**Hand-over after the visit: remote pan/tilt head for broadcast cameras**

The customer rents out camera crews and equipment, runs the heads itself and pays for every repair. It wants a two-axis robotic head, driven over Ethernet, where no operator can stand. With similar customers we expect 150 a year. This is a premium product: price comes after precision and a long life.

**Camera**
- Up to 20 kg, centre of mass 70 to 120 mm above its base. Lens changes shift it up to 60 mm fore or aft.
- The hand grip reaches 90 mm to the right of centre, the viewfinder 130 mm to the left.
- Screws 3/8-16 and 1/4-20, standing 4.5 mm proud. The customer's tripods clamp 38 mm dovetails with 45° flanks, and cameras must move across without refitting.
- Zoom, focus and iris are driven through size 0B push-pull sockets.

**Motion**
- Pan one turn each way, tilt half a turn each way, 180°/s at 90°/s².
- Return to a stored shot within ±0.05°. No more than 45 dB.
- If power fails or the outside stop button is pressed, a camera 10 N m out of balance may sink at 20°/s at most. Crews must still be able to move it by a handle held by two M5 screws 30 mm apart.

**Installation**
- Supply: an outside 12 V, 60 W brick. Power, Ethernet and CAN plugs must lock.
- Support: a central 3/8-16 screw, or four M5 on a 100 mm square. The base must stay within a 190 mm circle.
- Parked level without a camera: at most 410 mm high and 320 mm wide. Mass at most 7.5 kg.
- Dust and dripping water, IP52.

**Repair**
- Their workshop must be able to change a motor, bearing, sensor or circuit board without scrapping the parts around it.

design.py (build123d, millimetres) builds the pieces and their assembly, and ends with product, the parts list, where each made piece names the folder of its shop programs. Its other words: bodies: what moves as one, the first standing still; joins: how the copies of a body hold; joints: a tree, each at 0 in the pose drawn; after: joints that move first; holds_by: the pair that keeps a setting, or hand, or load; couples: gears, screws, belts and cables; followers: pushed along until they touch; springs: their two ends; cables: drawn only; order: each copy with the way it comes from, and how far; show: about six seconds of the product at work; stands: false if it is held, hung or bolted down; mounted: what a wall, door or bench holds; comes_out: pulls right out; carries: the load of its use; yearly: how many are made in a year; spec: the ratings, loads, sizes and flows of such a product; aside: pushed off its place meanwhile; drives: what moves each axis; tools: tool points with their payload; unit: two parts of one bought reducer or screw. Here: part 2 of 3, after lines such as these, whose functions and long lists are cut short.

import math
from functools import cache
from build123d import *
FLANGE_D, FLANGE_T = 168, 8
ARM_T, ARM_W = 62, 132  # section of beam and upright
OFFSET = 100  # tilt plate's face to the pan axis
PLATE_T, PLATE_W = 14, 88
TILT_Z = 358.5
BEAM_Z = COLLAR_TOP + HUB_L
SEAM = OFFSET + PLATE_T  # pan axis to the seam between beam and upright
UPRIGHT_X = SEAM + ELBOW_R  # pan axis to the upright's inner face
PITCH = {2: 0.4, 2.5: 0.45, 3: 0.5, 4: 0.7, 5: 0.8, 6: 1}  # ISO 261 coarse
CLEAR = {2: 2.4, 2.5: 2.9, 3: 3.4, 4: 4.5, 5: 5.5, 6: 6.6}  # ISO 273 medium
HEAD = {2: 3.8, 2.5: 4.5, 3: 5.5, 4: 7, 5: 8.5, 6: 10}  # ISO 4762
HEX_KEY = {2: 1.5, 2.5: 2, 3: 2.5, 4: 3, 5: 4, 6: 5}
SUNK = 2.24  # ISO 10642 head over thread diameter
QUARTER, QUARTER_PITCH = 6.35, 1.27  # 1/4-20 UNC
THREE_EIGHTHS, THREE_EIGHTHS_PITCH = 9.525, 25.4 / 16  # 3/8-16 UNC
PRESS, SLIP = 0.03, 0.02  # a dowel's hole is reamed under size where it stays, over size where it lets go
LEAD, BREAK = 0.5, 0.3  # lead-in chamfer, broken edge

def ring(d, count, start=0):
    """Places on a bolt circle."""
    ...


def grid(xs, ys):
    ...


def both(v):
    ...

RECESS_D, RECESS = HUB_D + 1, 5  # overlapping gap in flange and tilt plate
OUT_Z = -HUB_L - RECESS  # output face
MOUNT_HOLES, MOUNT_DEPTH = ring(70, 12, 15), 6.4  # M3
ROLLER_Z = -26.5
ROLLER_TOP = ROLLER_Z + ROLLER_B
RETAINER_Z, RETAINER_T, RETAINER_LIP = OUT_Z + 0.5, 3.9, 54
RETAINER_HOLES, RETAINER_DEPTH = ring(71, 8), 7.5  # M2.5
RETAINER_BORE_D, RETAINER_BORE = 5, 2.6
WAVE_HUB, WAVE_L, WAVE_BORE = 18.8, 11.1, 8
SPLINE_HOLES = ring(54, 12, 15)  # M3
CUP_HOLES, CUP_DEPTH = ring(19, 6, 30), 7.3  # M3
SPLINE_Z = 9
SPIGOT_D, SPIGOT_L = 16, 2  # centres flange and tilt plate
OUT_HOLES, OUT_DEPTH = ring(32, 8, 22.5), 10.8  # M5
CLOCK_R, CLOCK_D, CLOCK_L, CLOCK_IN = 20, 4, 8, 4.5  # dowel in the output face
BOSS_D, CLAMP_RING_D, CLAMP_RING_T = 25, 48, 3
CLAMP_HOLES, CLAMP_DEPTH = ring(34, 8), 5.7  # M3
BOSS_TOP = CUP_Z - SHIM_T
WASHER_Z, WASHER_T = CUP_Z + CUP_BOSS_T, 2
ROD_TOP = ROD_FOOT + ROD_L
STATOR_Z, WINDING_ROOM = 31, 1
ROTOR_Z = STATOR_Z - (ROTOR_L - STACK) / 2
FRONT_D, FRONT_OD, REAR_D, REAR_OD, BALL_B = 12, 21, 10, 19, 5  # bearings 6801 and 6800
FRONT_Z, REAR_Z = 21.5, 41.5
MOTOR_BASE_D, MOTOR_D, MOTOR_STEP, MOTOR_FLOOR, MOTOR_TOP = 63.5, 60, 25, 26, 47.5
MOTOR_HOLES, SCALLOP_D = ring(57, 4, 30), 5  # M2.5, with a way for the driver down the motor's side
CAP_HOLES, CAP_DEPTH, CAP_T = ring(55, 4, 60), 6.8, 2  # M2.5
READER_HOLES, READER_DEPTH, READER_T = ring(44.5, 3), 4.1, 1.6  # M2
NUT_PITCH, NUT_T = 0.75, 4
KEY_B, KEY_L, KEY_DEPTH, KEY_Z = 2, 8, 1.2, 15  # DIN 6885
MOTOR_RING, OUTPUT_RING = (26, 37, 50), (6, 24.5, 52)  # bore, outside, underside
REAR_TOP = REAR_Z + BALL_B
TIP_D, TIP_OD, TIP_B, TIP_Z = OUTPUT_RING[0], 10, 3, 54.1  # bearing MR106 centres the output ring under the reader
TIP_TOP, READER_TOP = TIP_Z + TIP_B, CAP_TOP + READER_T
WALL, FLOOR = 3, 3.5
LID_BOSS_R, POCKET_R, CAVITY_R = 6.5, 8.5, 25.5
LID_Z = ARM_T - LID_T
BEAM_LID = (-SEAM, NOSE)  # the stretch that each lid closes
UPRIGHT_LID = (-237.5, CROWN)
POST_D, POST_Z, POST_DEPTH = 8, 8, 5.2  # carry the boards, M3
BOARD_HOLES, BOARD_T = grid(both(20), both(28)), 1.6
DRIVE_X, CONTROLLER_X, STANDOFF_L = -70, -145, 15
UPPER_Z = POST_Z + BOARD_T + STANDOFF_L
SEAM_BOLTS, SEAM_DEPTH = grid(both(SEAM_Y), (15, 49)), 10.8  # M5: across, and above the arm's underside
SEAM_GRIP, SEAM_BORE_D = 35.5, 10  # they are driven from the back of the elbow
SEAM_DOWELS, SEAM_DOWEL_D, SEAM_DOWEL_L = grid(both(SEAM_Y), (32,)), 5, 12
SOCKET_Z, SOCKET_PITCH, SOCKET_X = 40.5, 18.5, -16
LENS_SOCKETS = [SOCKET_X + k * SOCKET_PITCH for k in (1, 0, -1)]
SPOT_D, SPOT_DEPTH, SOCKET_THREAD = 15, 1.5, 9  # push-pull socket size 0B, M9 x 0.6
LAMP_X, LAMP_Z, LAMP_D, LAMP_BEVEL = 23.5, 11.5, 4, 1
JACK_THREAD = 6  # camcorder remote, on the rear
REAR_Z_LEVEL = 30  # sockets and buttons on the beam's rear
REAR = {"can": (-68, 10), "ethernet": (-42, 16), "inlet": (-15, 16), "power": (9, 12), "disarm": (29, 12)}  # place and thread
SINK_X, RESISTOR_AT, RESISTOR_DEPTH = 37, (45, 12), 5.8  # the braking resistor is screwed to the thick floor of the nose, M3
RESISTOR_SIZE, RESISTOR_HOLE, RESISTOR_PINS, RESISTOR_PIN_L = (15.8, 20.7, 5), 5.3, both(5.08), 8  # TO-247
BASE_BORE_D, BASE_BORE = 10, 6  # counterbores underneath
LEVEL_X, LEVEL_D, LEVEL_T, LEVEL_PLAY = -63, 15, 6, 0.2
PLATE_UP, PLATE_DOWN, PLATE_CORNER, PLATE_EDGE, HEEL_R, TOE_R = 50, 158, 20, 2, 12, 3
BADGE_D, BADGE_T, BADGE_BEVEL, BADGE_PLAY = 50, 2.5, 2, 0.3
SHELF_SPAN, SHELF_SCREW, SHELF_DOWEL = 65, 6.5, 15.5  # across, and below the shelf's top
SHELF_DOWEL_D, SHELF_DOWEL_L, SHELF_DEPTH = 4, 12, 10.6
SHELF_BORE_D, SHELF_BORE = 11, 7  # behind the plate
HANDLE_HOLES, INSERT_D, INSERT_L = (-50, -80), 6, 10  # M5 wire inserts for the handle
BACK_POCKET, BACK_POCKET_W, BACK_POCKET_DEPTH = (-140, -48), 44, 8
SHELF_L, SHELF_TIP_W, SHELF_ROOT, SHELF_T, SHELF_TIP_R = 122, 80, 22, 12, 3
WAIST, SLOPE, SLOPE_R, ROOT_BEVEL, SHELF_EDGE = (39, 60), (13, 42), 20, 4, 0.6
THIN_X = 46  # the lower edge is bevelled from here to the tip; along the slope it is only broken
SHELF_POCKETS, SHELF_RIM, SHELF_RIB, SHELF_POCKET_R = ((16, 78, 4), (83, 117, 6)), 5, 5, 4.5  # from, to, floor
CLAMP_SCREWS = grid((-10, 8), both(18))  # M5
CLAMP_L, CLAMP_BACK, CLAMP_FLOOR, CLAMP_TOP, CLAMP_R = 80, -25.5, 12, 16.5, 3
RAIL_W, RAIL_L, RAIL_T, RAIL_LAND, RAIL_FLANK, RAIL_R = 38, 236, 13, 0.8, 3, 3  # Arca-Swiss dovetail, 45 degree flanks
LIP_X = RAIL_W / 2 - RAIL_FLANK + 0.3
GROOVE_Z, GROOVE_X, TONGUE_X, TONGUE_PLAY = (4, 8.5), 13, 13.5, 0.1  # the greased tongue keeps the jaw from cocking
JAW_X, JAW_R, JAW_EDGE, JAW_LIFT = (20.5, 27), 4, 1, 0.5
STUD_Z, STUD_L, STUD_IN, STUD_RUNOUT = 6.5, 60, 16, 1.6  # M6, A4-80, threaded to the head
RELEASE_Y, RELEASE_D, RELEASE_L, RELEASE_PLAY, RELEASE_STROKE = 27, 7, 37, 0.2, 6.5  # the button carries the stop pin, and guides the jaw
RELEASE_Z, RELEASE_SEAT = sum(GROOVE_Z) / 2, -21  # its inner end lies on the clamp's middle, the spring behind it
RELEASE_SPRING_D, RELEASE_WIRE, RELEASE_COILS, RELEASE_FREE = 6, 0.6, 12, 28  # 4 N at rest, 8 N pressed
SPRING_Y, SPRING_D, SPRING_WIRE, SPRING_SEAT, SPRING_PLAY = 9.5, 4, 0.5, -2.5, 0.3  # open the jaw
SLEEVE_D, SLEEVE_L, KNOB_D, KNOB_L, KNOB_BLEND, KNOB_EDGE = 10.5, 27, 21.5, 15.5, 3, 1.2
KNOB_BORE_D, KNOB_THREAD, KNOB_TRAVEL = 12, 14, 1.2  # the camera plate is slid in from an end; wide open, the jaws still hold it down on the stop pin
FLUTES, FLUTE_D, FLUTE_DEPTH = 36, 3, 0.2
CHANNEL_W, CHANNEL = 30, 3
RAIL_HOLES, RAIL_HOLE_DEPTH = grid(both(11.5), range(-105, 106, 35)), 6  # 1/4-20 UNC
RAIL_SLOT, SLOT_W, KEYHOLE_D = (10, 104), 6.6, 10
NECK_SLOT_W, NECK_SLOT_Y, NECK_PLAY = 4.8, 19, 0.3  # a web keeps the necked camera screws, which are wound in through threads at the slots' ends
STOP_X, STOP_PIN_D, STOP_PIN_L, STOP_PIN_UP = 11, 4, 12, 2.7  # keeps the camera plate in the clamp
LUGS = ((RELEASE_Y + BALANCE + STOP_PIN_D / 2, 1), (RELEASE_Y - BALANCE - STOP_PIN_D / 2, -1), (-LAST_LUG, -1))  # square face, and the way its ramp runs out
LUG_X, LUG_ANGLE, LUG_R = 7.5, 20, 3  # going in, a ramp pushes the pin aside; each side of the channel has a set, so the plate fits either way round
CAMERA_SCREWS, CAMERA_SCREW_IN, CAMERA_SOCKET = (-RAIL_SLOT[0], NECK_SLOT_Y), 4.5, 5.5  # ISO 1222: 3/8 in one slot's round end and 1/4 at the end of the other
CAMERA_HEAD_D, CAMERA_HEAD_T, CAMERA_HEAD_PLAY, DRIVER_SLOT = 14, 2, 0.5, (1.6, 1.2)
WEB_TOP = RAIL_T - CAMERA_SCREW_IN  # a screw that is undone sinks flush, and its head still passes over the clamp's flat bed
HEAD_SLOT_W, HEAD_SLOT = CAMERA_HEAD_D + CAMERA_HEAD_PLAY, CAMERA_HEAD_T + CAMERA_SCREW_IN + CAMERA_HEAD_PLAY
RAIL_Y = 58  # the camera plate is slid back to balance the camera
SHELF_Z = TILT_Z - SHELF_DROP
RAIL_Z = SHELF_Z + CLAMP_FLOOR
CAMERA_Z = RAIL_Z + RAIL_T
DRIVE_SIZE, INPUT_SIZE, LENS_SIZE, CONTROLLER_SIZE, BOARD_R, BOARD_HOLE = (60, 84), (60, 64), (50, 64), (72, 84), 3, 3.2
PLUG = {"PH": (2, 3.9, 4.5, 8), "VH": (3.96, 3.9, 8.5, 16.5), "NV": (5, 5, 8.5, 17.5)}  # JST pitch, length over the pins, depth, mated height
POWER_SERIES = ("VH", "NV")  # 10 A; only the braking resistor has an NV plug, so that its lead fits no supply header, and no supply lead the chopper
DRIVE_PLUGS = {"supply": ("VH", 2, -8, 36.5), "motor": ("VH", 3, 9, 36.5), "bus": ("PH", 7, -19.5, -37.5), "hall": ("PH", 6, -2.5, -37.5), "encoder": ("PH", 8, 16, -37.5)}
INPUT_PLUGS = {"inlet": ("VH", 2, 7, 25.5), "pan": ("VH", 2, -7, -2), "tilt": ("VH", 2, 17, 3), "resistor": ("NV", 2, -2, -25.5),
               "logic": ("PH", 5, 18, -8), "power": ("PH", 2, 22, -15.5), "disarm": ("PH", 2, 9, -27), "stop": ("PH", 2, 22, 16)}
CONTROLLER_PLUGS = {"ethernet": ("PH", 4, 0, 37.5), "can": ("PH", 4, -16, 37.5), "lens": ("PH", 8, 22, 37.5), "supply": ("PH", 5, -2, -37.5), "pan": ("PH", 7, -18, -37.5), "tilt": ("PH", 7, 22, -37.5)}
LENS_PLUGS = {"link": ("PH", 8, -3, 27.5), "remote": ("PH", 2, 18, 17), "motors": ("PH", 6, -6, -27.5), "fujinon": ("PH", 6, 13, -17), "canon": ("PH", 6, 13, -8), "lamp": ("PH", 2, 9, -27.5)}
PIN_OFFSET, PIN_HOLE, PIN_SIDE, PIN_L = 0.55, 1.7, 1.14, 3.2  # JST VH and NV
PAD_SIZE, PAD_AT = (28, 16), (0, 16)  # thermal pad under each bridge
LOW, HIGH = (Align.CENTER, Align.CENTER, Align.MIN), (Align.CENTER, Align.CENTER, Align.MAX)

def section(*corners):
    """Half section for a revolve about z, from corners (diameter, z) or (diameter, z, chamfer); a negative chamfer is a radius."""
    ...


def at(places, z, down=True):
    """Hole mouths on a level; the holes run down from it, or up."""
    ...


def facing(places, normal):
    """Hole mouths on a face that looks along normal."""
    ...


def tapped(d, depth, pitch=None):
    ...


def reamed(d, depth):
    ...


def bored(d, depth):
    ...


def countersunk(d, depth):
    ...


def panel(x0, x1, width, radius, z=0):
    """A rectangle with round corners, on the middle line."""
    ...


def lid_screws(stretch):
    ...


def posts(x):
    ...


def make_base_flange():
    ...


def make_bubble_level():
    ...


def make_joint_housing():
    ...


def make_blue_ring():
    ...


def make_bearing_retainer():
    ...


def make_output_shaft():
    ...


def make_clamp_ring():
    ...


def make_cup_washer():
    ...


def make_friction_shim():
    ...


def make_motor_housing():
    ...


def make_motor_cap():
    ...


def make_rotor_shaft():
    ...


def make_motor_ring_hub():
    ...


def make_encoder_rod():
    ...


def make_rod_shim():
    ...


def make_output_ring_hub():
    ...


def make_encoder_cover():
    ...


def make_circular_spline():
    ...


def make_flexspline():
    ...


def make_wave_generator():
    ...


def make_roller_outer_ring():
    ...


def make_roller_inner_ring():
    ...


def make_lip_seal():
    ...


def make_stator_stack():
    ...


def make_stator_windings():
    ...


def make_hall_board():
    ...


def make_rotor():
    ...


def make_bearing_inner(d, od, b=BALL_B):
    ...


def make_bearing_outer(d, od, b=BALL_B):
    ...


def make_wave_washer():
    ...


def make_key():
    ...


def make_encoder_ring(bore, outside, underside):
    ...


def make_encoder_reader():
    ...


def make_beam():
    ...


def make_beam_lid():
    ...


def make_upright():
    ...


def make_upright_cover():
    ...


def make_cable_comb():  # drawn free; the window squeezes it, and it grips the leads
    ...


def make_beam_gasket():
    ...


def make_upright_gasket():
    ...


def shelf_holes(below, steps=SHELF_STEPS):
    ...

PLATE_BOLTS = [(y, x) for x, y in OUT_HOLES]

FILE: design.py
def plate_outline():
    with BuildSketch() as outline:
        with Locations((0, (PLATE_UP - PLATE_DOWN) / 2)):
            Rectangle(PLATE_W, PLATE_UP + PLATE_DOWN)
        fillet(outline.vertices().group_by(Axis.Y)[-1], PLATE_CORNER)
        fillet(outline.vertices().group_by(Axis.Y)[0], TOE_R)
    return outline.sketch


def back_pocket():
    with BuildSketch(Plane.XY.offset(-PLATE_T)) as pocket:
        with Locations((0, sum(BACK_POCKET) / 2)):
            RectangleRounded(BACK_POCKET_W, BACK_POCKET[1] - BACK_POCKET[0], POCKET_R)
    return pocket.sketch


def make_tilt_plate():
    """Its face lies on z = 0, the origin on the tilt axis, y up."""
    seat = RECESS - PLATE_T
    with BuildPart() as plate:
        extrude(plate_outline(), -PLATE_T)
        fillet(plate.edges().filter_by(Plane.XY), PLATE_EDGE)
        with BuildSketch(Plane.YZ):  # the heel is rounded
            with Locations((-PLATE_DOWN, -PLATE_T)):
                Rectangle(2 * HEEL_R, 2 * HEEL_R)
            with Locations((HEEL_R - PLATE_DOWN, HEEL_R - PLATE_T)):
                Circle(HEEL_R, mode=Mode.SUBTRACT)
        extrude(amount=PLATE_W, both=True, mode=Mode.SUBTRACT)
        badge = BADGE_D + BADGE_PLAY
        revolve(section((0, 0), (badge + 2 * BADGE_BEVEL, 0), (badge, -BADGE_BEVEL), (badge, -BADGE_T), (SPIGOT_D, -BADGE_T), (SPIGOT_D, seat, LEAD), (RECESS_D, seat), (RECESS_D, -PLATE_T), (0, -PLATE_T)), Axis.Z, mode=Mode.SUBTRACT)
        extrude(back_pocket(), BACK_POCKET_DEPTH, mode=Mode.SUBTRACT)
        with at(PLATE_BOLTS, -BADGE_T):
            countersunk(5, PLATE_T)
        with at([(CLOCK_R, 0)], seat, down=False):
            reamed(CLOCK_D + SLIP, CLOCK_L / 2)
        with at(shelf_holes(SHELF_SCREW), -PLATE_T, down=False):
            bored(CLEAR[6], PLATE_T)
            bored(SHELF_BORE_D, SHELF_BORE)
        with at(shelf_holes(SHELF_DOWEL), 0):
            reamed(SHELF_DOWEL_D + SLIP, SHELF_DOWEL_L / 2 + 0.5)
        with facing([(-PLATE_W / 2, y, -PLATE_T / 2) for y in HANDLE_HOLES], (-1, 0, 0)):
            tapped(INSERT_D, INSERT_L + 1.5, PITCH[5])
    return plate.part


def make_badge():
    with BuildPart() as badge:
        Cylinder(BADGE_D / 2, BADGE_T, align=LOW)
    return badge.part


def shelf_underside():
    """What is cut away under the shelf: the slope from the thick root to the tip."""
    with BuildSketch() as cut:
        Polygon((SLOPE[0], -SHELF_ROOT), (SLOPE[1], -SHELF_T), (SHELF_L + 1, -SHELF_T), (SHELF_L + 1, -SHELF_ROOT), align=None)
        fillet(cut.vertices().sort_by_distance((SLOPE[1], -SHELF_T, 0))[0], SLOPE_R)
    return Plane.XZ * cut.sketch


def shelf_root_pockets():
    (x0, x1, floor), half, between = SHELF_POCKETS[0], SHELF_TIP_W / 2 - SHELF_RIM, SHELF_SPAN / 2 - 6
    with BuildSketch(Plane.XY.offset(-floor)) as pockets:
        with Locations(*grid([(x0 + x1) / 2], both((half + SHELF_RIB / 2) / 2))):
            RectangleRounded(x1 - x0, half - SHELF_RIB / 2, SHELF_POCKET_R)
        with Locations(*grid([(SHELF_RIM + x1) / 2], both((between + SHELF_RIB / 2) / 2))):
            RectangleRounded(x1 - SHELF_RIM, between - SHELF_RIB / 2, SHELF_POCKET_R)  # on between the screws
    return pockets.sketch


def shelf_tip_pocket():
    x0, x1, floor = SHELF_POCKETS[1]
    return panel(x0, x1, SHELF_TIP_W - 2 * SHELF_RIM, SHELF_POCKET_R, -floor)


def make_shelf():
    """Its top lies on z = 0, its root on x = 0."""
    root, tip = PLATE_W / 2, SHELF_TIP_W / 2
    turn = (sum(WAIST) / 2, (root + tip) / 2)
    with BuildPart() as shelf:
        with BuildSketch() as plan:
            with BuildLine():
                Polyline((0, 0), (0, root), (WAIST[0], root))
                TangentArc((WAIST[0], root), turn, tangent=(1, 0))
                TangentArc((WAIST[1], tip), turn, tangent=(-1, 0))
                Polyline((WAIST[1], tip), (SHELF_L, tip), (SHELF_L, 0))
                mirror(about=Plane.XZ)
            make_face()
            fillet([v for v in plan.vertices().group_by(Axis.X)[-1] if abs(v.Y) > 1], SHELF_TIP_R)
        extrude(amount=-SHELF_ROOT)
        chamfer([e for e in shelf.faces().sort_by(Axis.Z)[-1].edges() if e.center().X > 1], SHELF_EDGE)
        extrude(shelf_underside(), PLATE_W, both=True, mode=Mode.SUBTRACT)
        with BuildPart(mode=Mode.SUBTRACT):  # the lower edge's bevel
            with Locations((THIN_X, 0, -SHELF_T)):
                Box(SHELF_L, PLATE_W + 1, 2 * SHELF_EDGE, align=(Align.MIN, Align.CENTER, Align.MIN))
            with BuildPart(mode=Mode.SUBTRACT) as thin:
                extrude(plan.sketch, -SHELF_T)
                chamfer(thin.faces().sort_by(Axis.Z)[0].edges(), SHELF_EDGE)
        with BuildSketch(Plane.YZ):
            with Locations(*grid(both(root), [-SHELF_ROOT])):
                RegularPolygon(ROOT_BEVEL, 4)
        extrude(amount=SLOPE[1], mode=Mode.SUBTRACT)
        extrude(shelf_root_pockets(), -SHELF_ROOT, mode=Mode.SUBTRACT)
        extrude(shelf_tip_pocket(), -SHELF_ROOT, mode=Mode.SUBTRACT)
        with at([(x + OFFSET, y) for x, y in CLAMP_SCREWS], 0):
            bored(CLEAR[5], SHELF_T)
        with facing([(0, y, -SHELF_SCREW) for y in both(SHELF_SPAN / 2)], (-1, 0, 0)):
            tapped(6, SHELF_DEPTH)
        with facing([(0, y, -SHELF_DOWEL) for y in both(SHELF_SPAN / 2)], (-1, 0, 0)):
            reamed(SHELF_DOWEL_D - PRESS, SHELF_DOWEL_L / 2)
    return shelf.part


def flank(z):
    """Half the dovetail's width at a height above the shelf."""
    return RAIL_W / 2 + RAIL_LAND + CLAMP_FLOOR - z


LIP_LOW = flank(0) - LIP_X  # height at which a jaw's flank ends


def clamp_outline():
    return panel(CLAMP_BACK, JAW_X[1], CLAMP_L, CLAMP_R)


def make_clamp_body():
    """It stands on z = 0, with the dovetail's middle on x = 0."""
    front = RAIL_W / 2
    with BuildPart() as body:
        with BuildSketch(Plane.XZ):
            Polygon((CLAMP_BACK, 0), (front, 0), (front, GROOVE_Z[0]), (GROOVE_X, GROOVE_Z[0]), (GROOVE_X, GROOVE_Z[1]), (front, GROOVE_Z[1]), (front, CLAMP_FLOOR),
                    (-flank(CLAMP_FLOOR), CLAMP_FLOOR), (-LIP_X, LIP_LOW), (-LIP_X, CLAMP_TOP), (CLAMP_BACK, CLAMP_TOP), align=None)
        extrude(amount=CLAMP_L / 2, both=True)
        with BuildPart(mode=Mode.INTERSECT) as blend:  # round the fixed jaw's corners, and its top's outer edge and ends
            extrude(clamp_outline(), CLAMP_TOP)
            fillet(blend.edges().group_by(Axis.Z)[-1], JAW_EDGE)
        with at(CLAMP_SCREWS, CLAMP_FLOOR):
            bored(5, CLAMP_FLOOR)  # M5 through
        with BuildSketch():
            with Locations((STOP_X - RELEASE_STROKE / 2, RELEASE_Y)):
                SlotOverall(RELEASE_STROKE + STOP_PIN_D, STOP_PIN_D + RELEASE_PLAY)  # its ends stop the pin
        extrude(amount=CLAMP_FLOOR, mode=Mode.SUBTRACT)
        with facing([(front, 0, STUD_Z)], (1, 0, 0)):
            tapped(6, STUD_IN + STUD_RUNOUT)
            bored(CLEAR[6], front - GROOVE_X)
        with facing([(front, RELEASE_Y, RELEASE_Z)], (1, 0, 0)):
            bored(RELEASE_D + RELEASE_PLAY, front - RELEASE_SEAT)
        with facing([(front, y, sum(GROOVE_Z) / 2) for y in both(SPRING_Y)], (1, 0, 0)):
            bored(SPRING_D + SPRING_PLAY, front - SPRING_SEAT)
    return body.part


def make_clamp_jaw():
    inner, outer = JAW_X
    low, high = GROOVE_Z[0] + TONGUE_PLAY / 2, GROOVE_Z[1] - TONGUE_PLAY / 2
    with BuildPart() as jaw:
        with BuildSketch(Plane.XZ):
            Polygon((inner, JAW_LIFT), (outer, JAW_LIFT), (outer, CLAMP_TOP), (LIP_X, CLAMP_TOP), (LIP_X, LIP_LOW), (inner, flank(0) - inner), (inner, high), (TONGUE_X, high), (TONGUE_X, low), (inner, low), align=None)
        extrude(amount=CLAMP_L / 2, both=True)
        with BuildPart(mode=Mode.INTERSECT) as blend:  # round the top's outer edge and ends
            extrude(panel(0, outer, CLAMP_L, JAW_R), CLAMP_TOP)
            fillet(blend.edges().group_by(Axis.Z)[-1], JAW_EDGE)
        with facing([(outer, 0, STUD_Z)], (1, 0, 0)):
            bored(CLEAR[6], outer - TONGUE_X)
        with facing([(outer, RELEASE_Y, RELEASE_Z)], (1, 0, 0)):
            bored(RELEASE_D + RELEASE_PLAY, outer - TONGUE_X)
    return jaw.part


STUD_HEAD = RAIL_W / 2 - STUD_IN + STUD_L  # the stud's head keeps the knob on
KNOB_FLOOR = STUD_HEAD - KNOB_TRAVEL - JAW_X[1]


def make_clamp_knob():
    top = SLEEVE_L + KNOB_L
    with BuildPart() as knob:
        revolve(section((6, 0), (SLEEVE_D, 0, LEAD), (SLEEVE_D, SLEEVE_L, -KNOB_BLEND), (KNOB_D, SLEEVE_L, KNOB_EDGE), (KNOB_D, top, KNOB_EDGE), (KNOB_BORE_D, top, KNOB_EDGE),
                        (KNOB_BORE_D, KNOB_FLOOR), (CLEAR[6], KNOB_FLOOR), (CLEAR[6], KNOB_THREAD), (6, KNOB_THREAD)), Axis.Z)  # M6
        with at(ring(KNOB_D + FLUTE_D - 2 * FLUTE_DEPTH, FLUTES), top):
            bored(FLUTE_D, KNOB_L)
    return knob.part


def coil(d, wire, length):
    with BuildPart() as spring:
        Cylinder(d / 2, length, align=LOW)
        Cylinder(d / 2 - wire, length, align=LOW, mode=Mode.SUBTRACT)
    return spring.part


def make_jaw_spring():
    return coil(SPRING_D, SPRING_WIRE, TONGUE_X - SPRING_SEAT)


def make_release_spring():
    return coil(RELEASE_SPRING_D, RELEASE_WIRE, -RELEASE_SEAT)


def make_release_button():
    with BuildPart() as button:
        revolve(section((0, 0), (RELEASE_D, 0, BREAK), (RELEASE_D, RELEASE_L, -1), (0, RELEASE_L)), Axis.Z)
        with facing([(RELEASE_D / 2, 0, STOP_X)], (1, 0, 0)):
            bored(STOP_PIN_D - PRESS, RELEASE_D)
    return button.part


def rail_channel():
    """The channel under the camera plate, less the lugs that the stop pin meets."""
    wall = CHANNEL_W / 2
    ramp = (wall - LUG_X) / math.tan(math.radians(LUG_ANGLE))
    side = [corner for y, way in sorted(LUGS) for corner in [(wall, y), (LUG_X, y), (wall, y + way * ramp)][::way]]
    side = [(wall, -RAIL_L / 2 - CHANNEL_W / 2), *side, (wall, RAIL_L / 2 + CHANNEL_W / 2)]
    with BuildSketch() as channel:
        Polygon(*side, *[(-x, -y) for x, y in side], align=None)
        fillet([v for v in channel.vertices() if abs(v.X) > LUG_X + 1 and abs(v.Y) < RAIL_L / 2], LUG_R)
    return channel.sketch


def make_camera_plate():
    side, waist = RAIL_W / 2, RAIL_W / 2 - RAIL_FLANK
    half = [(side, 0), (side, RAIL_LAND), (waist, RAIL_LAND + RAIL_FLANK), (waist, RAIL_T - RAIL_LAND - RAIL_FLANK), (side, RAIL_T - RAIL_LAND), (side, RAIL_T)]
    inner, outer = RAIL_SLOT
    with BuildPart() as rail:
        with BuildSketch(Plane.XZ):
            Polygon(*half, *[(-x, z) for x, z in reversed(half)], align=None)
        extrude(amount=RAIL_L / 2, both=True)
        extrude(panel(-side, side, RAIL_L, RAIL_R), RAIL_T, mode=Mode.INTERSECT)
        extrude(rail_channel(), CHANNEL, dir=(0, 0, 1), mode=Mode.SUBTRACT)
        for width, start, low, high in ((HEAD_SLOT_W, inner, 0, HEAD_SLOT), (NECK_SLOT_W, NECK_SLOT_Y, HEAD_SLOT, WEB_TOP), (SLOT_W, inner, WEB_TOP, RAIL_T)):
            with BuildSketch(Plane.XY.offset(low)):
                with Locations(*grid([0], both((start + outer) / 2))):
                    SlotCenterToCenter(outer - start, width, rotation=90)
            extrude(amount=high - low, mode=Mode.SUBTRACT)
        with at(grid([0], both(inner)), RAIL_T):
            bored(KEYHOLE_D, RAIL_T - WEB_TOP)
            bored(THREE_EIGHTHS, RAIL_T)  # 3/8-16 UNC through the web
        with at(grid([0], both(outer)), RAIL_T):
            bored(QUARTER, RAIL_T)  # 1/4-20 UNC through the web
        with at(RAIL_HOLES, RAIL_T):
            tapped(QUARTER, RAIL_HOLE_DEPTH, QUARTER_PITCH)
    return rail.part


# ================================================================ boards
def power_pins(series, poles):
    return [((k - (poles - 1) / 2) * PLUG[series][0], PIN_OFFSET) for k in range(poles)]


def make_board(size, headers):
    with BuildPart() as board:
        with BuildSketch():
            RectangleRounded(*size, BOARD_R)
            with Locations(*BOARD_HOLES):
                Circle(BOARD_HOLE / 2, mode=Mode.SUBTRACT)
            for series, poles, x, y in (h for h in headers.values() if h[0] in POWER_SERIES):
                with Locations((x, y)), Locations(*power_pins(series, poles)):
                    Circle(PIN_HOLE / 2, mode=Mode.SUBTRACT)
        extrude(amount=BOARD_T)
    return board.part


def make_drive_board():
    return make_board(DRIVE_SIZE, DRIVE_PLUGS)


def make_input_board():
    return make_board(INPUT_SIZE, INPUT_PLUGS)


def make_lens_board():
    return make_board(LENS_SIZE, LENS_PLUGS)


def make_controller_board():
    return make_board(CONTROLLER_SIZE, CONTROLLER_PLUGS)


def make_plug(series, poles):
    """A keyed board header with its plug in it."""
    pitch, ends, depth, height = PLUG[series]
    length = (poles - 1) * pitch + ends
    with BuildPart() as plug:
        Box(length, depth, 0.7 * height, align=LOW)
        Box(length - 1, depth - 1.2, height, align=LOW)
        with Locations((0, -depth / 2, 0.25 * height)):
            Box(length - 3, 1, height, align=LOW, mode=Mode.SUBTRACT)  # the key
        if series in POWER_SERIES:
            with Locations(*power_pins(series, poles)):
                Box(PIN_SIDE, PIN_SIDE, PIN_L, align=HIGH)
    return plug.part


def make_thermal_pad():
    with BuildPart() as pad:
        Box(*PAD_SIZE, POST_Z - FLOOR + 0.5, align=LOW)  # drawn free; the board squeezes it
    return pad.part


def make_braking_resistor():
    """Its hole lies on the origin, its leads point along -y."""
    width, length, thick = RESISTOR_SIZE
    with BuildPart() as resistor:
        with Locations((0, RESISTOR_HOLE - length / 2)):
            Box(width, length, thick, align=LOW)
        with Locations(*[(x, RESISTOR_HOLE - length - RESISTOR_PIN_L / 2, thick / 2) for x in RESISTOR_PINS]):
            Box(1.4, RESISTOR_PIN_L, 0.8)
        with Locations((0, 0, thick)):
            bored(CLEAR[3], thick)
    return resistor.part


def make_standoff():
    with BuildPart() as standoff:
        with BuildSketch():
            RegularPolygon(5.5 / 2, 6, major_radius=False, rotation=30)
        extrude(amount=STANDOFF_L)
        Cylinder(1.5, 6, align=HIGH)
        with Locations((0, 0, STANDOFF_L)):
            bored(3, 7)
    return standoff.part


# ================================================================ sockets and switches: the panel's back lies on z = 0, the outside at +z
def make_nut(thread, flats, thick):
    with BuildPart() as nut:
        with BuildSketch():
            RegularPolygon(flats / 2, 6, major_radius=False)
            Circle(thread / 2, mode=Mode.SUBTRACT)
        extrude(amount=thick)
    return nut.part


def make_socket_shell(thread, bore, flange, front, back):
    with BuildPart() as shell:
        revolve(section((bore, -back), (thread, -back), (thread, -2.5), (flange, -2.5), (flange, 0), (thread, 0), (thread, front, BREAK), (bore, front, BREAK)), Axis.Z)
    return shell.part


def make_socket_insert(bore, core, floor, face, back, contacts):
    with BuildPart() as insert:
        revolve(section((0, -back), (bore, -back), (bore, floor), (core, floor), (core, face), (0, face)), Axis.Z)
        with at(contacts, face):
            bored(1.2, face + back)
    return insert.part


def make_contacts(contacts, top, bottom):
    with BuildPart() as pins:
        with at(contacts, top):
            Cylinder(0.6, top - bottom, align=HIGH)
            bored(0.6, 2)
    return pins.part


def make_slotted_nut():
    with BuildPart() as nut:
        revolve(section((SOCKET_THREAD, 0), (11.5, 0), (11.5, 2.5, LEAD), (SOCKET_THREAD, 2.5)), Axis.Z)
        with Locations((0, 0, 2.5)):
            Box(12, 1.2, 1.6, mode=Mode.SUBTRACT)
    return nut.part


def make_button_body():
    with BuildPart() as body:
        revolve(section((0, WALL - 18), (10, WALL - 18), (10, WALL - 12), (12, WALL - 12), (12, WALL), (14, WALL), (14, WALL + 1.5, 0.8), (9.2, WALL + 1.5), (9.2, WALL - 2.5), (0, WALL - 2.5)), Axis.Z)
        with at(grid(both(1.5), [0]), WALL - 18):
            Box(0.5, 2.2, 5, align=HIGH)
    return body.part


def make_button():
    with BuildPart() as button:
        revolve(section((0, WALL - 1), (9, WALL - 1), (9, WALL + 1.8, -0.3), (0, WALL + 1.8)), Axis.Z)
    return button.part


def make_remote_jack():
    with BuildPart() as jack:
        Box(9, 10.5, 10, align=HIGH)
        Cylinder(JACK_THREAD / 2, 4.5, align=LOW)
        with at(grid(both(1.5), [0]), -10):
            Box(0.3, 1.2, 3.5, align=HIGH)
        with Locations((0, 0, 4.5)):
            bored(3.6, 14)
    return jack.part


def make_status_lamp():
    with BuildPart() as lamp:
        revolve(section((0, -5), (5.5, -5), (5.5, -0.3), (LAMP_D - 0.05, -0.3), (LAMP_D - 0.05, WALL - 0.3, -1.6), (0, WALL - 0.3)), Axis.Z)
    return lamp.part


# ================================================================ fasteners: the head bears on z = 0, the shank points down
def key_socket(d, top, depth):
    with BuildSketch(Plane.XY.offset(top)) as hexagon:
        RegularPolygon(HEX_KEY[d] / 2, 6, major_radius=False)
    extrude(hexagon.sketch, -depth, mode=Mode.SUBTRACT)


@cache
def make_cap_screw(d, length):
    with BuildPart() as screw:
        revolve(section((0, -length), (d, -length, 0.12 * d), (d, 0), (HEAD[d], 0), (HEAD[d], d, 0.1 * d), (0, d)), Axis.Z)
        key_socket(d, d, 0.55 * d)
    return screw.part


@cache
def make_sunk_screw(d, length):
    with BuildPart() as screw:
        revolve(section((0, -length), (d, -length, 0.1 * d), (d, -(SUNK - 1) * d / 2), (SUNK * d, 0), (0, 0)), Axis.Z)
        key_socket(d - 1 if d > 3 else 2.5, 0, 0.44 * d)
    return screw.part


@cache
def make_button_screw(length):
    with BuildPart() as screw:
        revolve(section((0, -length), (3, -length, 0.36), (3, 0), (5.7, 0), (5.7, 0.3), (4.6, 1.1), (2.8, 1.65), (0, 1.65)), Axis.Z)
        key_socket(2.5, 1.65, 1)
    return screw.part


@cache
def make_dowel(d, length):
    with BuildPart() as dowel:
        revolve(section((0, 0), (d, 0, 0.1 * d), (d, length, 0.1 * d), (0, length)), Axis.Z)
    return dowel.part


def make_thread_insert():
    with BuildPart() as insert:
        revolve(section((5, 0), (INSERT_D, 0), (INSERT_D, -INSERT_L), (5, -INSERT_L)), Axis.Z)
    return insert.part


def make_camera_screw(d, pitch):
    grip, neck = RAIL_T - HEAD_SLOT, round(d - pitch - 2 * NECK_PLAY, 1)
    with BuildPart() as screw:
        revolve(section((0, CAMERA_HEAD_T), (CAMERA_HEAD_D, CAMERA_HEAD_T, LEAD), (CAMERA_HEAD_D, 0), (neck, 0), (neck, -grip), (d, -grip), (d, -grip - CAMERA_SCREW_IN, LEAD), (0, -grip - CAMERA_SCREW_IN)), Axis.Z)
        with Locations((0, 0, CAMERA_HEAD_T)):
            Box(CAMERA_HEAD_D, *DRIVER_SLOT, align=HIGH, mode=Mode.SUBTRACT)
    return screw.part


# ================================================================ payload: a shoulder camcorder, standing on z = 0 and looking along -y
LENS_X, LENS_Z = 12, 46
FINDER_Y, FINDER_Z = -68, 160
MIC_X, MIC_Z = -67, 154


def front_view(y, corners, radius=0):
    """An outline across the camera at y, from corners (x, z)."""
    with BuildSketch() as outline:
        Polygon(*corners, align=None)
        if radius:
            fillet(outline.vertices(), radius)
    return Plane.XZ.offset(-y) * outline.sketch


def block(x, y, z, radius):
    """A rounded block between three pairs of limits."""
    with BuildPart() as lump:
        with Locations((sum(x) / 2, sum(y) / 2, sum(z) / 2)):
            Box(x[1] - x[0], y[1] - y[0], z[1] - z[0])
        fillet(lump.edges(), radius)
    return lump.part


def along_y(x, z):
    """Lays a half section's z along the camera."""
    return Plane(origin=(x, 0, z), x_dir=(1, 0, 0), z_dir=(0, 1, 0)), Axis((x, 0, z), (0, 1, 0))

def make_camera_body():
    with BuildPart() as body:
        add(block((-40, 45), (-44, 125), (0, 134), 6))
        add(block((-34, 39), (120, 166), (22, 124), 6))  # battery
        add(block((-36, 42), (-52, -38), (1, 18), 3))  # front panel
        add(block((-36, 42), (-68, -45), (1, 13), 3))
        add(block((-31, 38), (-68, -61), (-17, 10), 2))
        add(block((40, 56), (-30, 105), (20, 92), 5))  # side panel with the card slots
        add(block((-78, -36), (-46, 20), (60, 146), 16))  # hand strap pad
        add(block((-85, -33), (-46, -10), (-10, 30), 6))  # lens and audio sockets
        add(block((-70, -36), (-44, 60), (10, 80), 8))
        add(block((-11, 19), (-34, -6), (128, 222), 6))  # handle
        add(block((-12, 20), (-30, 62), (196, 226), 8))
        add(block((-9, 17), (42, 66), (128, 210), 6))
        add(block((-4, 14), (-26, -4), (222, 234), 1.5))  # accessory shoe
        add(block((-9, 18), (-36, -26), (212, 221), 1.5))  # front lamp
        add(block((-30, 30), (-50, -28), (126, 150), 3))  # viewfinder slide
        with facing([(-14, -68, -3), (30, -68, 4), (-60, -44, 0)], (0, -1, 0)):
            Cylinder(5, 6)
        with Locations((3, -68, 1)):
            Box(9, 4, 16, mode=Mode.SUBTRACT)  # the shutter switch lies sunk
        with Locations((3, -68, -13)), GridLocations(3, 1, 14, 1):
            Box(1.2, 1.2, 4, mode=Mode.SUBTRACT)  # ribs of the front panel
        with Locations((4.5, -36, 216.5)):
            Box(12, 2, 3, mode=Mode.SUBTRACT)
        with Locations((5, -15, 234)):
            Box(12, 22, 4, mode=Mode.SUBTRACT)  # rails of the shoe
        with facing([(-26, -68, -12.5), (29, -68, -12.5), (-4.5, -36, 216.5), (13.5, -36, 216.5)], (0, -1, 0)):
            bored(4, 1.5)  # sunk screws
            Cylinder(1.5, 3)
        with facing([(56, y, z) for y, z in grid((-12, 6, 24, 42), (34, 50))], (1, 0, 0)):
            Cylinder(4, 4)
        with Locations((56, 74, 60)):
            Box(2, 44, 40, mode=Mode.SUBTRACT)  # display
        for y, d in zip(CAMERA_SCREWS, (THREE_EIGHTHS, QUARTER)):
            with at([(0, RAIL_Y + y)], 0, down=False):
                bored(d, CAMERA_SOCKET)
    return body.part


def make_camera_lens():
    plane, axis = along_y(LENS_X, LENS_Z)
    with BuildPart() as lens:
        revolve(plane * section((0, -44), (52, -44), (52, -54), (64, -54, 1), (64, -68, 1), (60, -68), (60, -72), (70, -72, 1), (70, -92, 1), (66, -92), (66, -98), (80, -102), (80, -128, 1), (76, -128), (76, -132),
                                (83, -132), (83, -144, 0.5), (79, -144), (79, -142), (75, -142), (75, -145, 0.5), (69, -145), (67, -139), (60, -139), (58, -134), (0, -134)), axis)
        extrude(front_view(-100, [(-36, 88), (-66, 90), (-79, 56), (-72, 36), (-84, 30), (-89, 13), (-80, 2), (-52, 8), (-36, 18)], 4), 53, dir=(0, 1, 0))  # servo grip
        add(block((-40, -14), (-94, -58), (28, 66), 3))
        add(block((-60, -41), (-104, -96), (37, 59), 3))  # record button
        add(block((-57, -44), (-105.5, -100), (41, 55), 2))
        add(block((-65, -54), (-103, -70), (60, 94), 2.5))  # zoom rocker
        with Locations(*[(-59.5, -103, z) for z in (66, 70, 74, 78)]):
            Box(12, 2, 1, mode=Mode.SUBTRACT)
        for x, z, lean in ((-52, 25, 25), (-79, 13, 35)):  # ribbed hand strap
            with Locations(Location((x, -100, z), (90, 0, lean))):
                Box(13, 15, 3)
                with Locations((0, 0, 1.5)), GridLocations(2.2, 1, 5, 1):
                    Box(0.8, 15, 1.2, mode=Mode.SUBTRACT)
    return lens.part


def make_camera_glass():
    plane, axis = along_y(LENS_X, LENS_Z)
    with BuildPart() as glass:
        with BuildSketch(plane * Plane.XZ):
            with BuildLine():
                Polyline((0, -140), (0, -134), (28.5, -134), (28.5, -135))
                TangentArc((0, -140), (28.5, -135), tangent=(1, 0))
            make_face()
        revolve(axis=axis)
    return glass.part


def make_camera_hood():
    def rim(y, x, z, w, h, corner):
        return front_view(y, [(x + u * (w - a), z + v * (h - b)) for u, v, order in ((1, 1, 1), (-1, 1, -1), (-1, -1, 1), (1, -1, -1)) for a, b in ((0, corner), (corner, 0))[::order]], 5)
    with BuildPart() as hood:
        loft([rim(-132, LENS_X, LENS_Z, 47, 44, 12), rim(-160, 14, 42, 52, 43.5, 9)])
        loft([rim(-138, LENS_X, LENS_Z, 44, 41, 12), rim(-160, 14, 42, 49, 40.5, 8)], mode=Mode.SUBTRACT)
        add(block((2, 26), (-160, -150), (83.5, 87.5), 1))  # name tab
        with facing([(LENS_X, -145.5, LENS_Z)], (0, -1, 0)):
            bored(83, 14)
    return hood.part


def make_camera_finder():
    with BuildPart() as finder:
        add(block((-45, 52), (-90, -50), (136, 192), 14))
        for rows in (((32, 164, 38, 54, 13), (38, 161, 46, 76, 14), (59.5, 161, 46, 76, 14)),  # collar, seam and eyepiece
                     ((59.5, 159, 42, 68, 12), (60.5, 159, 42, 68, 12)),
                     ((60.5, 159, 46, 74, 12), (76, 157, 46, 72, 9), (124, 153, 44, 56, 9))):
            loft([Plane.YZ.offset(x) * Pos(FINDER_Y, z) * panel(-w / 2, w / 2, h, r) for x, z, w, h, r in rows], ruled=True)
        extrude(front_view(-92, [(72, 184), (72, 131), (121, 133), (121, 173)], 3), 4, dir=(0, 1, 0))  # grip panel
        add(block((90, 112), (-76, -60), (178, 191), 3))  # dioptre slide
        add(block((53, 62), (-86, -74), (119, 128), 1.5))  # hinge of the eyepiece
        with facing([(92, -50, 166)], (0, 1, 0)):
            Cylinder(24, 30, align=LOW)  # eyecup
        for z in ((137, 154.5), (155.5, 173)):
            add(block((-37.5, 28), (-95, -80), z, 2))
        with facing([(x, -95, 163) for x in (-26, -1, 15)], (0, -1, 0)):
            Cylinder(3.5, 5, align=LOW)
        add(block((-14.5, -12.5), (-96.5, -93), (159, 167), 0.8))  # guard rib
        with BuildSketch(Plane.XZ.offset(95)):
            with Locations(*grid((-26, -10.5, 2.5, 15), [147])):
                SlotOverall(9, 5.4, rotation=90)
        extrude(amount=-1, mode=Mode.SUBTRACT)
        with facing([(x, -94, 147) for x in (-26, -10.5, 2.5, 15)], (0, -1, 0)):
            Cylinder(2.2, 4, align=LOW)
        add(block((56, 66), (-80, -70), (194, 205), 4))  # latch of the eyepiece
        add(block((-58, -40), (-86, -56), (142, 166), 3))  # microphone holder
        with facing([(MIC_X, -88, MIC_Z)], (0, 1, 0)):
            Cylinder(14, 38, align=LOW)
    return finder.part


def make_camera_microphone():
    plane, axis = along_y(MIC_X, MIC_Z)
    with BuildPart() as foam:
        revolve(plane * section((0, -88), (24, -88), (24, -98), (43, -98, -5), (43, -142, -19), (0, -142)), axis)
    return foam.part


def make_camera_tally():
    with BuildPart() as tally:
        with Locations((-26, -92, 177.5)):
            Box(14, 4, 7)
    return tally.part


# ================================================================ places
PAN = Pos(0, 0, BEAM_Z)
TILT = Plane(origin=(-UPRIGHT_X, 0, TILT_Z), x_dir=(0, 0, 1), z_dir=(-1, 0, 0)).location
JOINTS = (PAN, TILT)
PLATE = Plane(origin=(-OFFSET, 0, TILT_Z), x_dir=(0, 1, 0), z_dir=(1, 0, 0)).location
CLAMP, RAIL, CAMERA = Pos(0, 0, SHELF_Z), Pos(0, RAIL_Y, RAIL_Z), Pos(0, 0, CAMERA_Z)
OVER, TO_X, FROM_X, TO_Y, FROM_Y = Rot(180, 0, 0), Rot(0, 90, 0), Rot(0, -90, 0), Rot(-90, 0, 0), Rot(90, 0, 0)
DRIVES = [j * Pos(DRIVE_X, 0, POST_Z) for j in JOINTS]
INPUT, LENS = (j * Pos(DRIVE_X, 0, UPPER_Z) for j in JOINTS)
CONTROLLER = TILT * Pos(CONTROLLER_X, 0, POST_Z)
BOARDS = {"Drive board-1": (DRIVES[0], DRIVE_PLUGS), "Drive board-2": (DRIVES[1], DRIVE_PLUGS), "Input board-1": (INPUT, INPUT_PLUGS),
          "Controller board-1": (CONTROLLER, CONTROLLER_PLUGS), "Lens board-1": (LENS, LENS_PLUGS)}
PANEL = {name: PAN * Pos(x, ARM_W / 2 - WALL, REAR_Z_LEVEL) * TO_Y for name, (x, _) in REAR.items()}
POWERED_SOCKET, *SOCKETS = [TILT * Pos(x, WALL - ARM_W / 2, SOCKET_Z) * FROM_Y for x in LENS_SOCKETS]
JACK = TILT * Pos(SOCKET_X, ARM_W / 2 - WALL, SOCKET_Z) * TO_Y
LAMP = TILT * Pos(LAMP_X, WALL - ARM_W / 2, LAMP_Z) * FROM_Y
BUTTONS = [PANEL["power"], PANEL["disarm"]]
LENS_PINS, INLET_PINS, ETHERNET_PINS, CAN_PINS = ring(3.2, 5), ring(7.6, 4), ring(5.5, 4, 45), ring(3.5, 4, 45)
POWERED_PINS = ring(3.2, 6)  # the top socket feeds the lens motors: no five-pin lens lead goes into it


def on_joints(part, z=0, places=((0, 0),), turn=Location()):
    return [j * Pos(x, y, z) * turn * part for j in JOINTS for x, y in places]


def plug_places(series, poles):
    return [(board, place * Pos(x, y, BOARD_T)) for board, (place, plugs) in BOARDS.items() for s, n, x, y in plugs.values() if (s, n) == (series, poles)]


def plugs(series, poles):
    part = make_plug(series, poles)
    return [place * part for _, place in plug_places(series, poles)]


if __name__ == "__main__":
    spring, insert, lens_shell, lens_nut, button_body, button, button_nut = make_jaw_spring(), make_thread_insert(), make_socket_shell(SOCKET_THREAD, 7, 12, 4.3, 11), make_slotted_nut(), make_button_body(), make_button(), make_nut(12, 14, 3)
    (lens_insert, lens_contacts), (powered_insert, powered_contacts) = [(make_socket_insert(7, 5.2, -3, 0.5, 11, pins), make_contacts(pins, 0.5, -13.5)) for pins in (LENS_PINS, POWERED_PINS)]
    nut_seat = Pos(Z=WALL - SPOT_DEPTH) * Rot(Z=60)
    assembly = Compound(children=[
        Location() * make_base_flange(),  # Base flange-1
        Pos(LEVEL_X, 0, FLANGE_T - LEVEL_T) * make_bubble_level(),  # Bubble level-1
        *[Pos(x, y, BASE_BORE) * OVER * make_cap_screw(5, 20) for x, y in OUT_HOLES],  # Base screw
        *on_joints(make_joint_housing()),  # Joint housing
        *on_joints(make_blue_ring()),  # Blue ring
        *on_joints(make_cap_screw(3, 12), FLOOR, MOUNT_HOLES),  # Joint screw
        *on_joints(make_bearing_retainer()),  # Bearing retainer
        *on_joints(make_cap_screw(2.5, 8), RETAINER_Z + RETAINER_BORE, RETAINER_HOLES, OVER),  # Retainer screw
        *on_joints(make_lip_seal(), RETAINER_Z),  # Lip seal
        *on_joints(make_roller_outer_ring(), ROLLER_Z),  # Crossed roller outer ring
        *on_joints(make_roller_inner_ring(), ROLLER_Z),  # Crossed roller inner ring
        *on_joints(make_output_shaft()),  # Output shaft
        *on_joints(make_dowel(CLOCK_D, CLOCK_L), OUT_Z + CLOCK_IN - CLOCK_L, [(0, CLOCK_R)]),  # Output dowel
        *on_joints(make_clamp_ring()),  # Clamp ring
        *on_joints(make_sunk_screw(3, 8), ROLLER_TOP + CLAMP_RING_T, CLAMP_HOLES),  # Clamp ring screw
        *on_joints(make_friction_shim(), BOSS_TOP),  # Friction shim
        *on_joints(make_flexspline(), SPLINE_Z),  # Flexspline
        *on_joints(make_cup_washer()),  # Cup washer
        *on_joints(make_cap_screw(3, 12), WASHER_Z + WASHER_T, CUP_HOLES),  # Cup screw
        *on_joints(make_encoder_rod()),  # Encoder rod
        *on_joints(make_circular_spline(), SPLINE_Z),  # Circular spline
        *on_joints(make_cap_screw(3, 12), SPLINE_Z, SPLINE_HOLES, OVER),  # Spline screw
        *on_joints(make_wave_generator(), SPLINE_Z),  # Wave generator
        *on_joints(make_key(), KEY_Z, [(0, WAVE_BORE / 2 - KEY_DEPTH)], TO_Y * Rot(Z=90)),  # Key
        *on_joints(make_nut(WAVE_BORE, 13, NUT_T), SPLINE_Z - NUT_T),  # Shaft nut
        *on_joints(make_rotor_shaft()),  # Rotor shaft
        *on_joints(make_rotor(), ROTOR_Z),  # Motor rotor
        *on_joints(make_stator_stack(), STATOR_Z),  # Motor stator
        *on_joints(make_stator_windings(), STATOR_Z),  # Motor windings
        *on_joints(make_hall_board(), STATOR_Z),  # Motor Hall board
        *on_joints(make_motor_housing()),  # Motor housing
        *on_joints(make_cap_screw(2.5, 8), MOTOR_STEP, MOTOR_HOLES),  # Motor screw
        *on_joints(make_bearing_inner(FRONT_D, FRONT_OD), FRONT_Z),  # Front bearing inner ring
        *on_joints(make_bearing_outer(FRONT_D, FRONT_OD), FRONT_Z),  # Front bearing outer ring
        *on_joints(make_bearing_inner(REAR_D, REAR_OD), REAR_Z),  # Rear bearing inner ring
        *on_joints(make_bearing_outer(REAR_D, REAR_OD), REAR_Z),  # Rear bearing outer ring
        *on_joints(make_wave_washer(), REAR_TOP),  # Wave washer
        *on_joints(make_motor_cap()),  # Motor cap
        *on_joints(make_cap_screw(2.5, 8), MOTOR_TOP + CAP_T, CAP_HOLES),  # Motor cap screw
        *on_joints(make_motor_ring_hub()),  # Motor ring hub
        *on_joints(make_encoder_ring(*MOTOR_RING)),  # Motor encoder ring
        *on_joints(make_rod_shim(), ROD_TOP),  # Rod shim
        *on_joints(make_output_ring_hub()),  # Output ring hub
        *on_joints(make_encoder_ring(*OUTPUT_RING)),  # Output encoder ring
        *on_joints(make_cap_screw(2, 6), TIP_TOP),  # Ring hub screw
        *on_joints(make_encoder_reader()),  # Encoder reader
        *on_joints(make_encoder_cover()),  # Encoder cover
        *on_joints(make_bearing_inner(TIP_D, TIP_OD, TIP_B), TIP_Z),  # Encoder bearing inner ring
        *on_joints(make_bearing_outer(TIP_D, TIP_OD, TIP_B), TIP_Z),  # Encoder bearing outer ring
        *on_joints(make_cap_screw(2, 6), TIP_TOP, READER_HOLES),  # Reader screw
        PAN * make_beam(),  # Beam-1
        PAN * Pos(Z=LID_Z) * make_beam_gasket(),  # Beam gasket-1
        PAN * Pos(X=-SEAM) * TO_X * Rot(Z=90) * make_cable_comb(),  # Cable comb-1
        PAN * make_beam_lid(),  # Beam lid-1
        TILT * make_upright(),  # Upright-1
        TILT * Pos(Z=LID_Z) * make_upright_gasket(),  # Upright gasket-1
        TILT * make_upright_cover(),  # Upright cover-1
        *[j * Pos(x, y, ARM_T) * make_sunk_screw(5, 10) for j, stretch in zip(JOINTS, (BEAM_LID, UPRIGHT_LID)) for x, y in lid_screws(stretch)],  # Lid screw
        *[PAN * Pos(-SEAM - SEAM_GRIP, y, z) * FROM_X * make_cap_screw(5, 45) for y, z in SEAM_BOLTS],  # Seam bolt
        *[PAN * Pos(-SEAM - SEAM_DOWEL_L / 2, y, z) * TO_X * make_dowel(SEAM_DOWEL_D, SEAM_DOWEL_L) for y, z in SEAM_DOWELS],  # Seam dowel
        PAN * Pos(*RESISTOR_AT, POST_Z) * make_braking_resistor(),  # Braking resistor-1
        PAN * Pos(*RESISTOR_AT, POST_Z + RESISTOR_SIZE[2]) * make_cap_screw(3, 10),  # Resistor screw-1
        *on_joints(make_thermal_pad(), FLOOR, [(DRIVE_X + PAD_AT[0], PAD_AT[1])]),  # Thermal pad
        *on_joints(make_drive_board(), POST_Z, [(DRIVE_X, 0)]),  # Drive board
        *on_joints(make_standoff(), POST_Z + BOARD_T, posts(DRIVE_X)),  # Standoff
        INPUT * make_input_board(),  # Input board-1
        LENS * make_lens_board(),  # Lens board-1
        CONTROLLER * make_controller_board(),  # Controller board-1
        *[board * Pos(x, y, BOARD_T) * make_button_screw(6) for board in (INPUT, LENS, CONTROLLER) for x, y in BOARD_HOLES],  # Board screw
        *plugs("VH", 2),  # Power plug
        *plugs("VH", 3),  # Motor plug
        *plugs("NV", 2),  # Resistor plug
        *plugs("PH", 2),  # Two-pole plug
        *plugs("PH", 4),  # Four-pole plug
        *plugs("PH", 5),  # Five-pole plug
        *plugs("PH", 6),  # Six-pole plug
        *plugs("PH", 7),  # Seven-pole plug
        *plugs("PH", 8),  # Eight-pole plug
        POWERED_SOCKET * lens_shell,  # Powered lens socket-1
        POWERED_SOCKET * powered_insert,  # Powered lens socket insert-1
        POWERED_SOCKET * powered_contacts,  # Powered lens socket contacts-1
        POWERED_SOCKET * nut_seat * lens_nut,  # Powered lens socket nut-1
        *[s * lens_shell for s in SOCKETS],  # Lens socket
        *[s * lens_insert for s in SOCKETS],  # Lens socket insert
        *[s * lens_contacts for s in SOCKETS],  # Lens socket contacts
        *[s * nut_seat * lens_nut for s in SOCKETS],  # Lens socket nut
        LAMP * make_status_lamp(),  # Status lamp-1
        JACK * make_remote_jack(),  # Remote jack-1
        JACK * Pos(Z=WALL - SPOT_DEPTH) * make_nut(JACK_THREAD, 8, 1.8),  # Remote jack nut-1
        PANEL["inlet"] * make_socket_shell(16, 13.2, 19, 11.5, 7.5),  # Power inlet-1
        PANEL["inlet"] * make_socket_insert(13.2, 12, 0, 1, 7.5, INLET_PINS),  # Power inlet insert-1
        PANEL["inlet"] * make_contacts(INLET_PINS, 9, -12),  # Power inlet contacts-1
        PANEL["inlet"] * Pos(Z=WALL) * make_nut(16, 18, 2),  # Power inlet nut-1
        PANEL["ethernet"] * make_socket_shell(16, 12, 20, 10, 9),  # Ethernet socket-1
        PANEL["ethernet"] * make_socket_insert(12, 8.4, 1, 9.5, 9, ETHERNET_PINS),  # Ethernet socket insert-1
        PANEL["ethernet"] * make_contacts(ETHERNET_PINS, 9.2, -13),  # Ethernet socket contacts-1
        PANEL["ethernet"] * Pos(Z=WALL) * make_nut(16, 19, 3),  # Ethernet socket nut-1
        PANEL["can"] * make_socket_shell(10, 8, 13, 8, 7),  # CAN socket-1
        PANEL["can"] * make_socket_insert(8, 5.4, 1, 7.5, 7, CAN_PINS),  # CAN socket insert-1
        PANEL["can"] * make_contacts(CAN_PINS, 7.2, -10),  # CAN socket contacts-1
        PANEL["can"] * Pos(Z=WALL) * make_nut(10, 13, 2.5),  # CAN socket nut-1
        *[b * button_body for b in BUTTONS],  # Switch body
        *[b * button for b in BUTTONS],  # Switch button
        *[b * Pos(Z=-3) * button_nut for b in BUTTONS],  # Switch nut
        PLATE * make_tilt_plate(),  # Tilt plate-1
        *[PLATE * Pos(x, y, -BADGE_T) * make_sunk_screw(5, 16) for x, y in PLATE_BOLTS],  # Plate screw
        PLATE * Pos(Z=-BADGE_T) * make_badge(),  # Badge-1
        *[PLATE * Pos(-PLATE_W / 2, y, -PLATE_T / 2) * FROM_X * insert for y in HANDLE_HOLES],  # Handle insert
        Pos(-OFFSET, 0, SHELF_Z) * make_shelf(),  # Shelf-1
        *[PLATE * Pos(x, y, SHELF_BORE - PLATE_T) * OVER * make_cap_screw(6, 16) for x, y in shelf_holes(SHELF_SCREW, 1)],  # Shelf screw
        *[PLATE * Pos(x, y, -SHELF_DOWEL_L / 2) * make_dowel(SHELF_DOWEL_D, SHELF_DOWEL_L) for x, y in shelf_holes(SHELF_DOWEL, 1)],  # Shelf dowel
        CLAMP * make_clamp_body(),  # Clamp body-1
        *[CLAMP * Pos(x, y, -SHELF_POCKETS[1][2]) * OVER * make_cap_screw(5, 16) for x, y in CLAMP_SCREWS],  # Clamp screw
        CLAMP * make_clamp_jaw(),  # Clamp jaw-1
        CLAMP * Pos(JAW_X[1], 0, STUD_Z) * TO_X * make_clamp_knob(),  # Clamp knob-1
        CLAMP * Pos(STUD_HEAD, 0, STUD_Z) * TO_X * make_cap_screw(6, STUD_L),  # Clamp stud-1
        CLAMP * Pos(0, RELEASE_Y, RELEASE_Z) * TO_X * make_release_button(),  # Release button-1
        CLAMP * Pos(RELEASE_SEAT, RELEASE_Y, RELEASE_Z) * TO_X * make_release_spring(),  # Release spring-1
        *[CLAMP * Pos(SPRING_SEAT, y, sum(GROOVE_Z) / 2) * TO_X * spring for y in both(SPRING_Y)],  # Jaw spring
        CLAMP * Pos(STOP_X, RELEASE_Y, CLAMP_FLOOR + STOP_PIN_UP - STOP_PIN_L) * make_dowel(STOP_PIN_D, STOP_PIN_L),  # Stop pin-1
        RAIL * make_camera_plate(),  # Camera plate-1
        RAIL * Pos(0, CAMERA_SCREWS[0], HEAD_SLOT) * OVER * make_camera_screw(THREE_EIGHTHS, THREE_EIGHTHS_PITCH),  # Large camera screw-1
        RAIL * Pos(0, CAMERA_SCREWS[1], HEAD_SLOT) * OVER * make_camera_screw(QUARTER, QUARTER_PITCH),  # Small camera screw-1
        CAMERA * make_camera_body(),  # Camera body-1
        CAMERA * make_camera_lens(),  # Camera lens-1
        CAMERA * make_camera_glass(),  # Camera glass-1
        CAMERA * make_camera_hood(),  # Camera hood-1
        CAMERA * make_camera_finder(),  # Camera viewfinder-1
        CAMERA * make_camera_microphone(),  # Camera microphone-1
        CAMERA * make_camera_tally(),  # Camera tally lamp-1
    ])

# ================================================================ product
ALU, BLACK = "aluminium 6061-T6", "#141417 anodised aluminium"
REDUCER = "strain wave reducer, cup component set 17, 80 to 1, 22 N m, keyed Oldham hub"  # ordered with a keyway in place of the set screws
MOTOR = "frameless torque motor 50 x 8, bore 26, 0.25 N m, Hall sensors, 12 V winding"  # ordered with 0.036 N m/A, 0.2 ohm and 0.28 mH: 9 V at 2400 rpm
CROSSED = "crossed roller bearing 40 x 65 x 10, split outer ring, 10.6 kN, sorted: bore and outside at most 0.006 under size"
ENCODER = "dual magnetic ring encoder 49 mm, absolute, 19 bit output and 17 bit motor, battery-backed turn counter, 5 V"
TIP_BEARING = "ball bearing MR106ZZ, 6 x 10 x 3"
CAMCORDER = "shoulder camcorder with zoom lens, viewfinder and microphone"
SWITCH = "latching push switch, 12 mm flush stainless head, 2 A"


def made(name, material=ALU, finish=BLACK):
    return {name: {"folder": name.lower().replace(" ", "_"), "material": material, "finish": finish}}


def bought(name, what, material=None, finish=None, grams=None, **more):
    return {name: {"bought": what, **{k: v for k, v in dict(material=material, finish=finish, grams=grams).items() if v}, **more}}


def thread(male, d, pitch, z0, z1, x=0, y=0):
    return {"male": male, "d": d, "pitch": pitch, "from": [x, y, z0], "to": [x, y, z1]}


def panel_socket(name, what, d, pitch, front, grams, insulator="black plastic", nut=3):
    return {**bought(name, what, "brass, nickel plated", "nickel", grams, threads=[thread(True, d, pitch, 0, front)]), **bought(name + " insert", what, "pa66", insulator, 0.1 * grams),
            **bought(name + " contacts", what, "brass, gold plated", "gold", 0.5), **bought(name + " nut", what, "brass, nickel plated", "nickel", round(0.045 * d * nut, 1), threads=[thread(False, d, pitch, 0, nut)])}


def copies(name, count, first=1):
    return [f"{name}-{first + k}" for k in range(count)]


def of(joint, *names):
    """The copies of these pieces in joint 0 (pan) or 1 (tilt); (name, count) where a joint has several."""
    return [c for n in names for c in (copies(n[0], n[1], joint * n[1] + 1) if isinstance(n, tuple) else [f"{n}-{joint + 1}"])]


PLUG_NAMES = {("VH", 2): "Power plug", ("VH", 3): "Motor plug", ("NV", 2): "Resistor plug", ("PH", 2): "Two-pole plug", ("PH", 4): "Four-pole plug", ("PH", 5): "Five-pole plug",
              ("PH", 6): "Six-pole plug", ("PH", 7): "Seven-pole plug", ("PH", 8): "Eight-pole plug"}
PLUG_BOARDS = {f"{name}-{k + 1}": board for kind, name in PLUG_NAMES.items() for k, (board, _) in enumerate(plug_places(*kind))}
OUTPUT = ("Output shaft", "Output dowel", "Crossed roller inner ring", "Clamp ring", ("Clamp ring screw", 8), "Friction shim", "Flexspline", "Cup washer", ("Cup screw", 6), "Encoder rod",
          "Rod shim", "Output ring hub", "Output encoder ring", "Ring hub screw", "Encoder bearing inner ring")
SPINNING = ("Rotor shaft", "Motor rotor", "Wave generator", "Key", "Shaft nut", "Front bearing inner ring", "Rear bearing inner ring", "Motor ring hub", "Motor encoder ring")
FIXED = ("Joint housing", "Blue ring", ("Joint screw", 12), "Bearing retainer", ("Retainer screw", 8), "Lip seal", "Crossed roller outer ring", "Circular spline", ("Spline screw", 12), "Motor stator", "Motor windings", "Motor Hall board",
         "Motor housing", ("Motor screw", 4), "Front bearing outer ring", "Rear bearing outer ring", "Wave washer", "Motor cap", ("Motor cap screw", 4), "Encoder reader", "Encoder cover", "Encoder bearing outer ring",
         ("Reader screw", 3), "Thermal pad", "Drive board", ("Standoff", 4), ("Lid screw", 4))
REAR_SOCKETS = ("Power inlet", "Ethernet socket", "CAN socket")
FRONT_SOCKETS = (("Powered lens socket", 1), ("Lens socket", 1), ("Lens socket", 2))  # piece and copy, from the top
CAMERA_PARTS = ["Camera body-1", "Camera lens-1", "Camera glass-1", "Camera hood-1", "Camera viewfinder-1", "Camera microphone-1", "Camera tally lamp-1"]
AXES = (("pan", [0, 0, 1], [1, 0, 0]), ("tilt", [-1, 0, 0], [0, 0, 1]))  # name, and the z and x of its cartridge
UP, DOWN, LEFT, RIGHT, FRONT, BACK = [0, 0, 1], [0, 0, -1], [-1, 0, 0], [1, 0, 0], [0, -1, 0], [0, 1, 0]


def put(names, way=None, travel=30):
    return {"put": [names] if isinstance(names, str) else names, **({"from": way, "travel": travel} if way else {})}
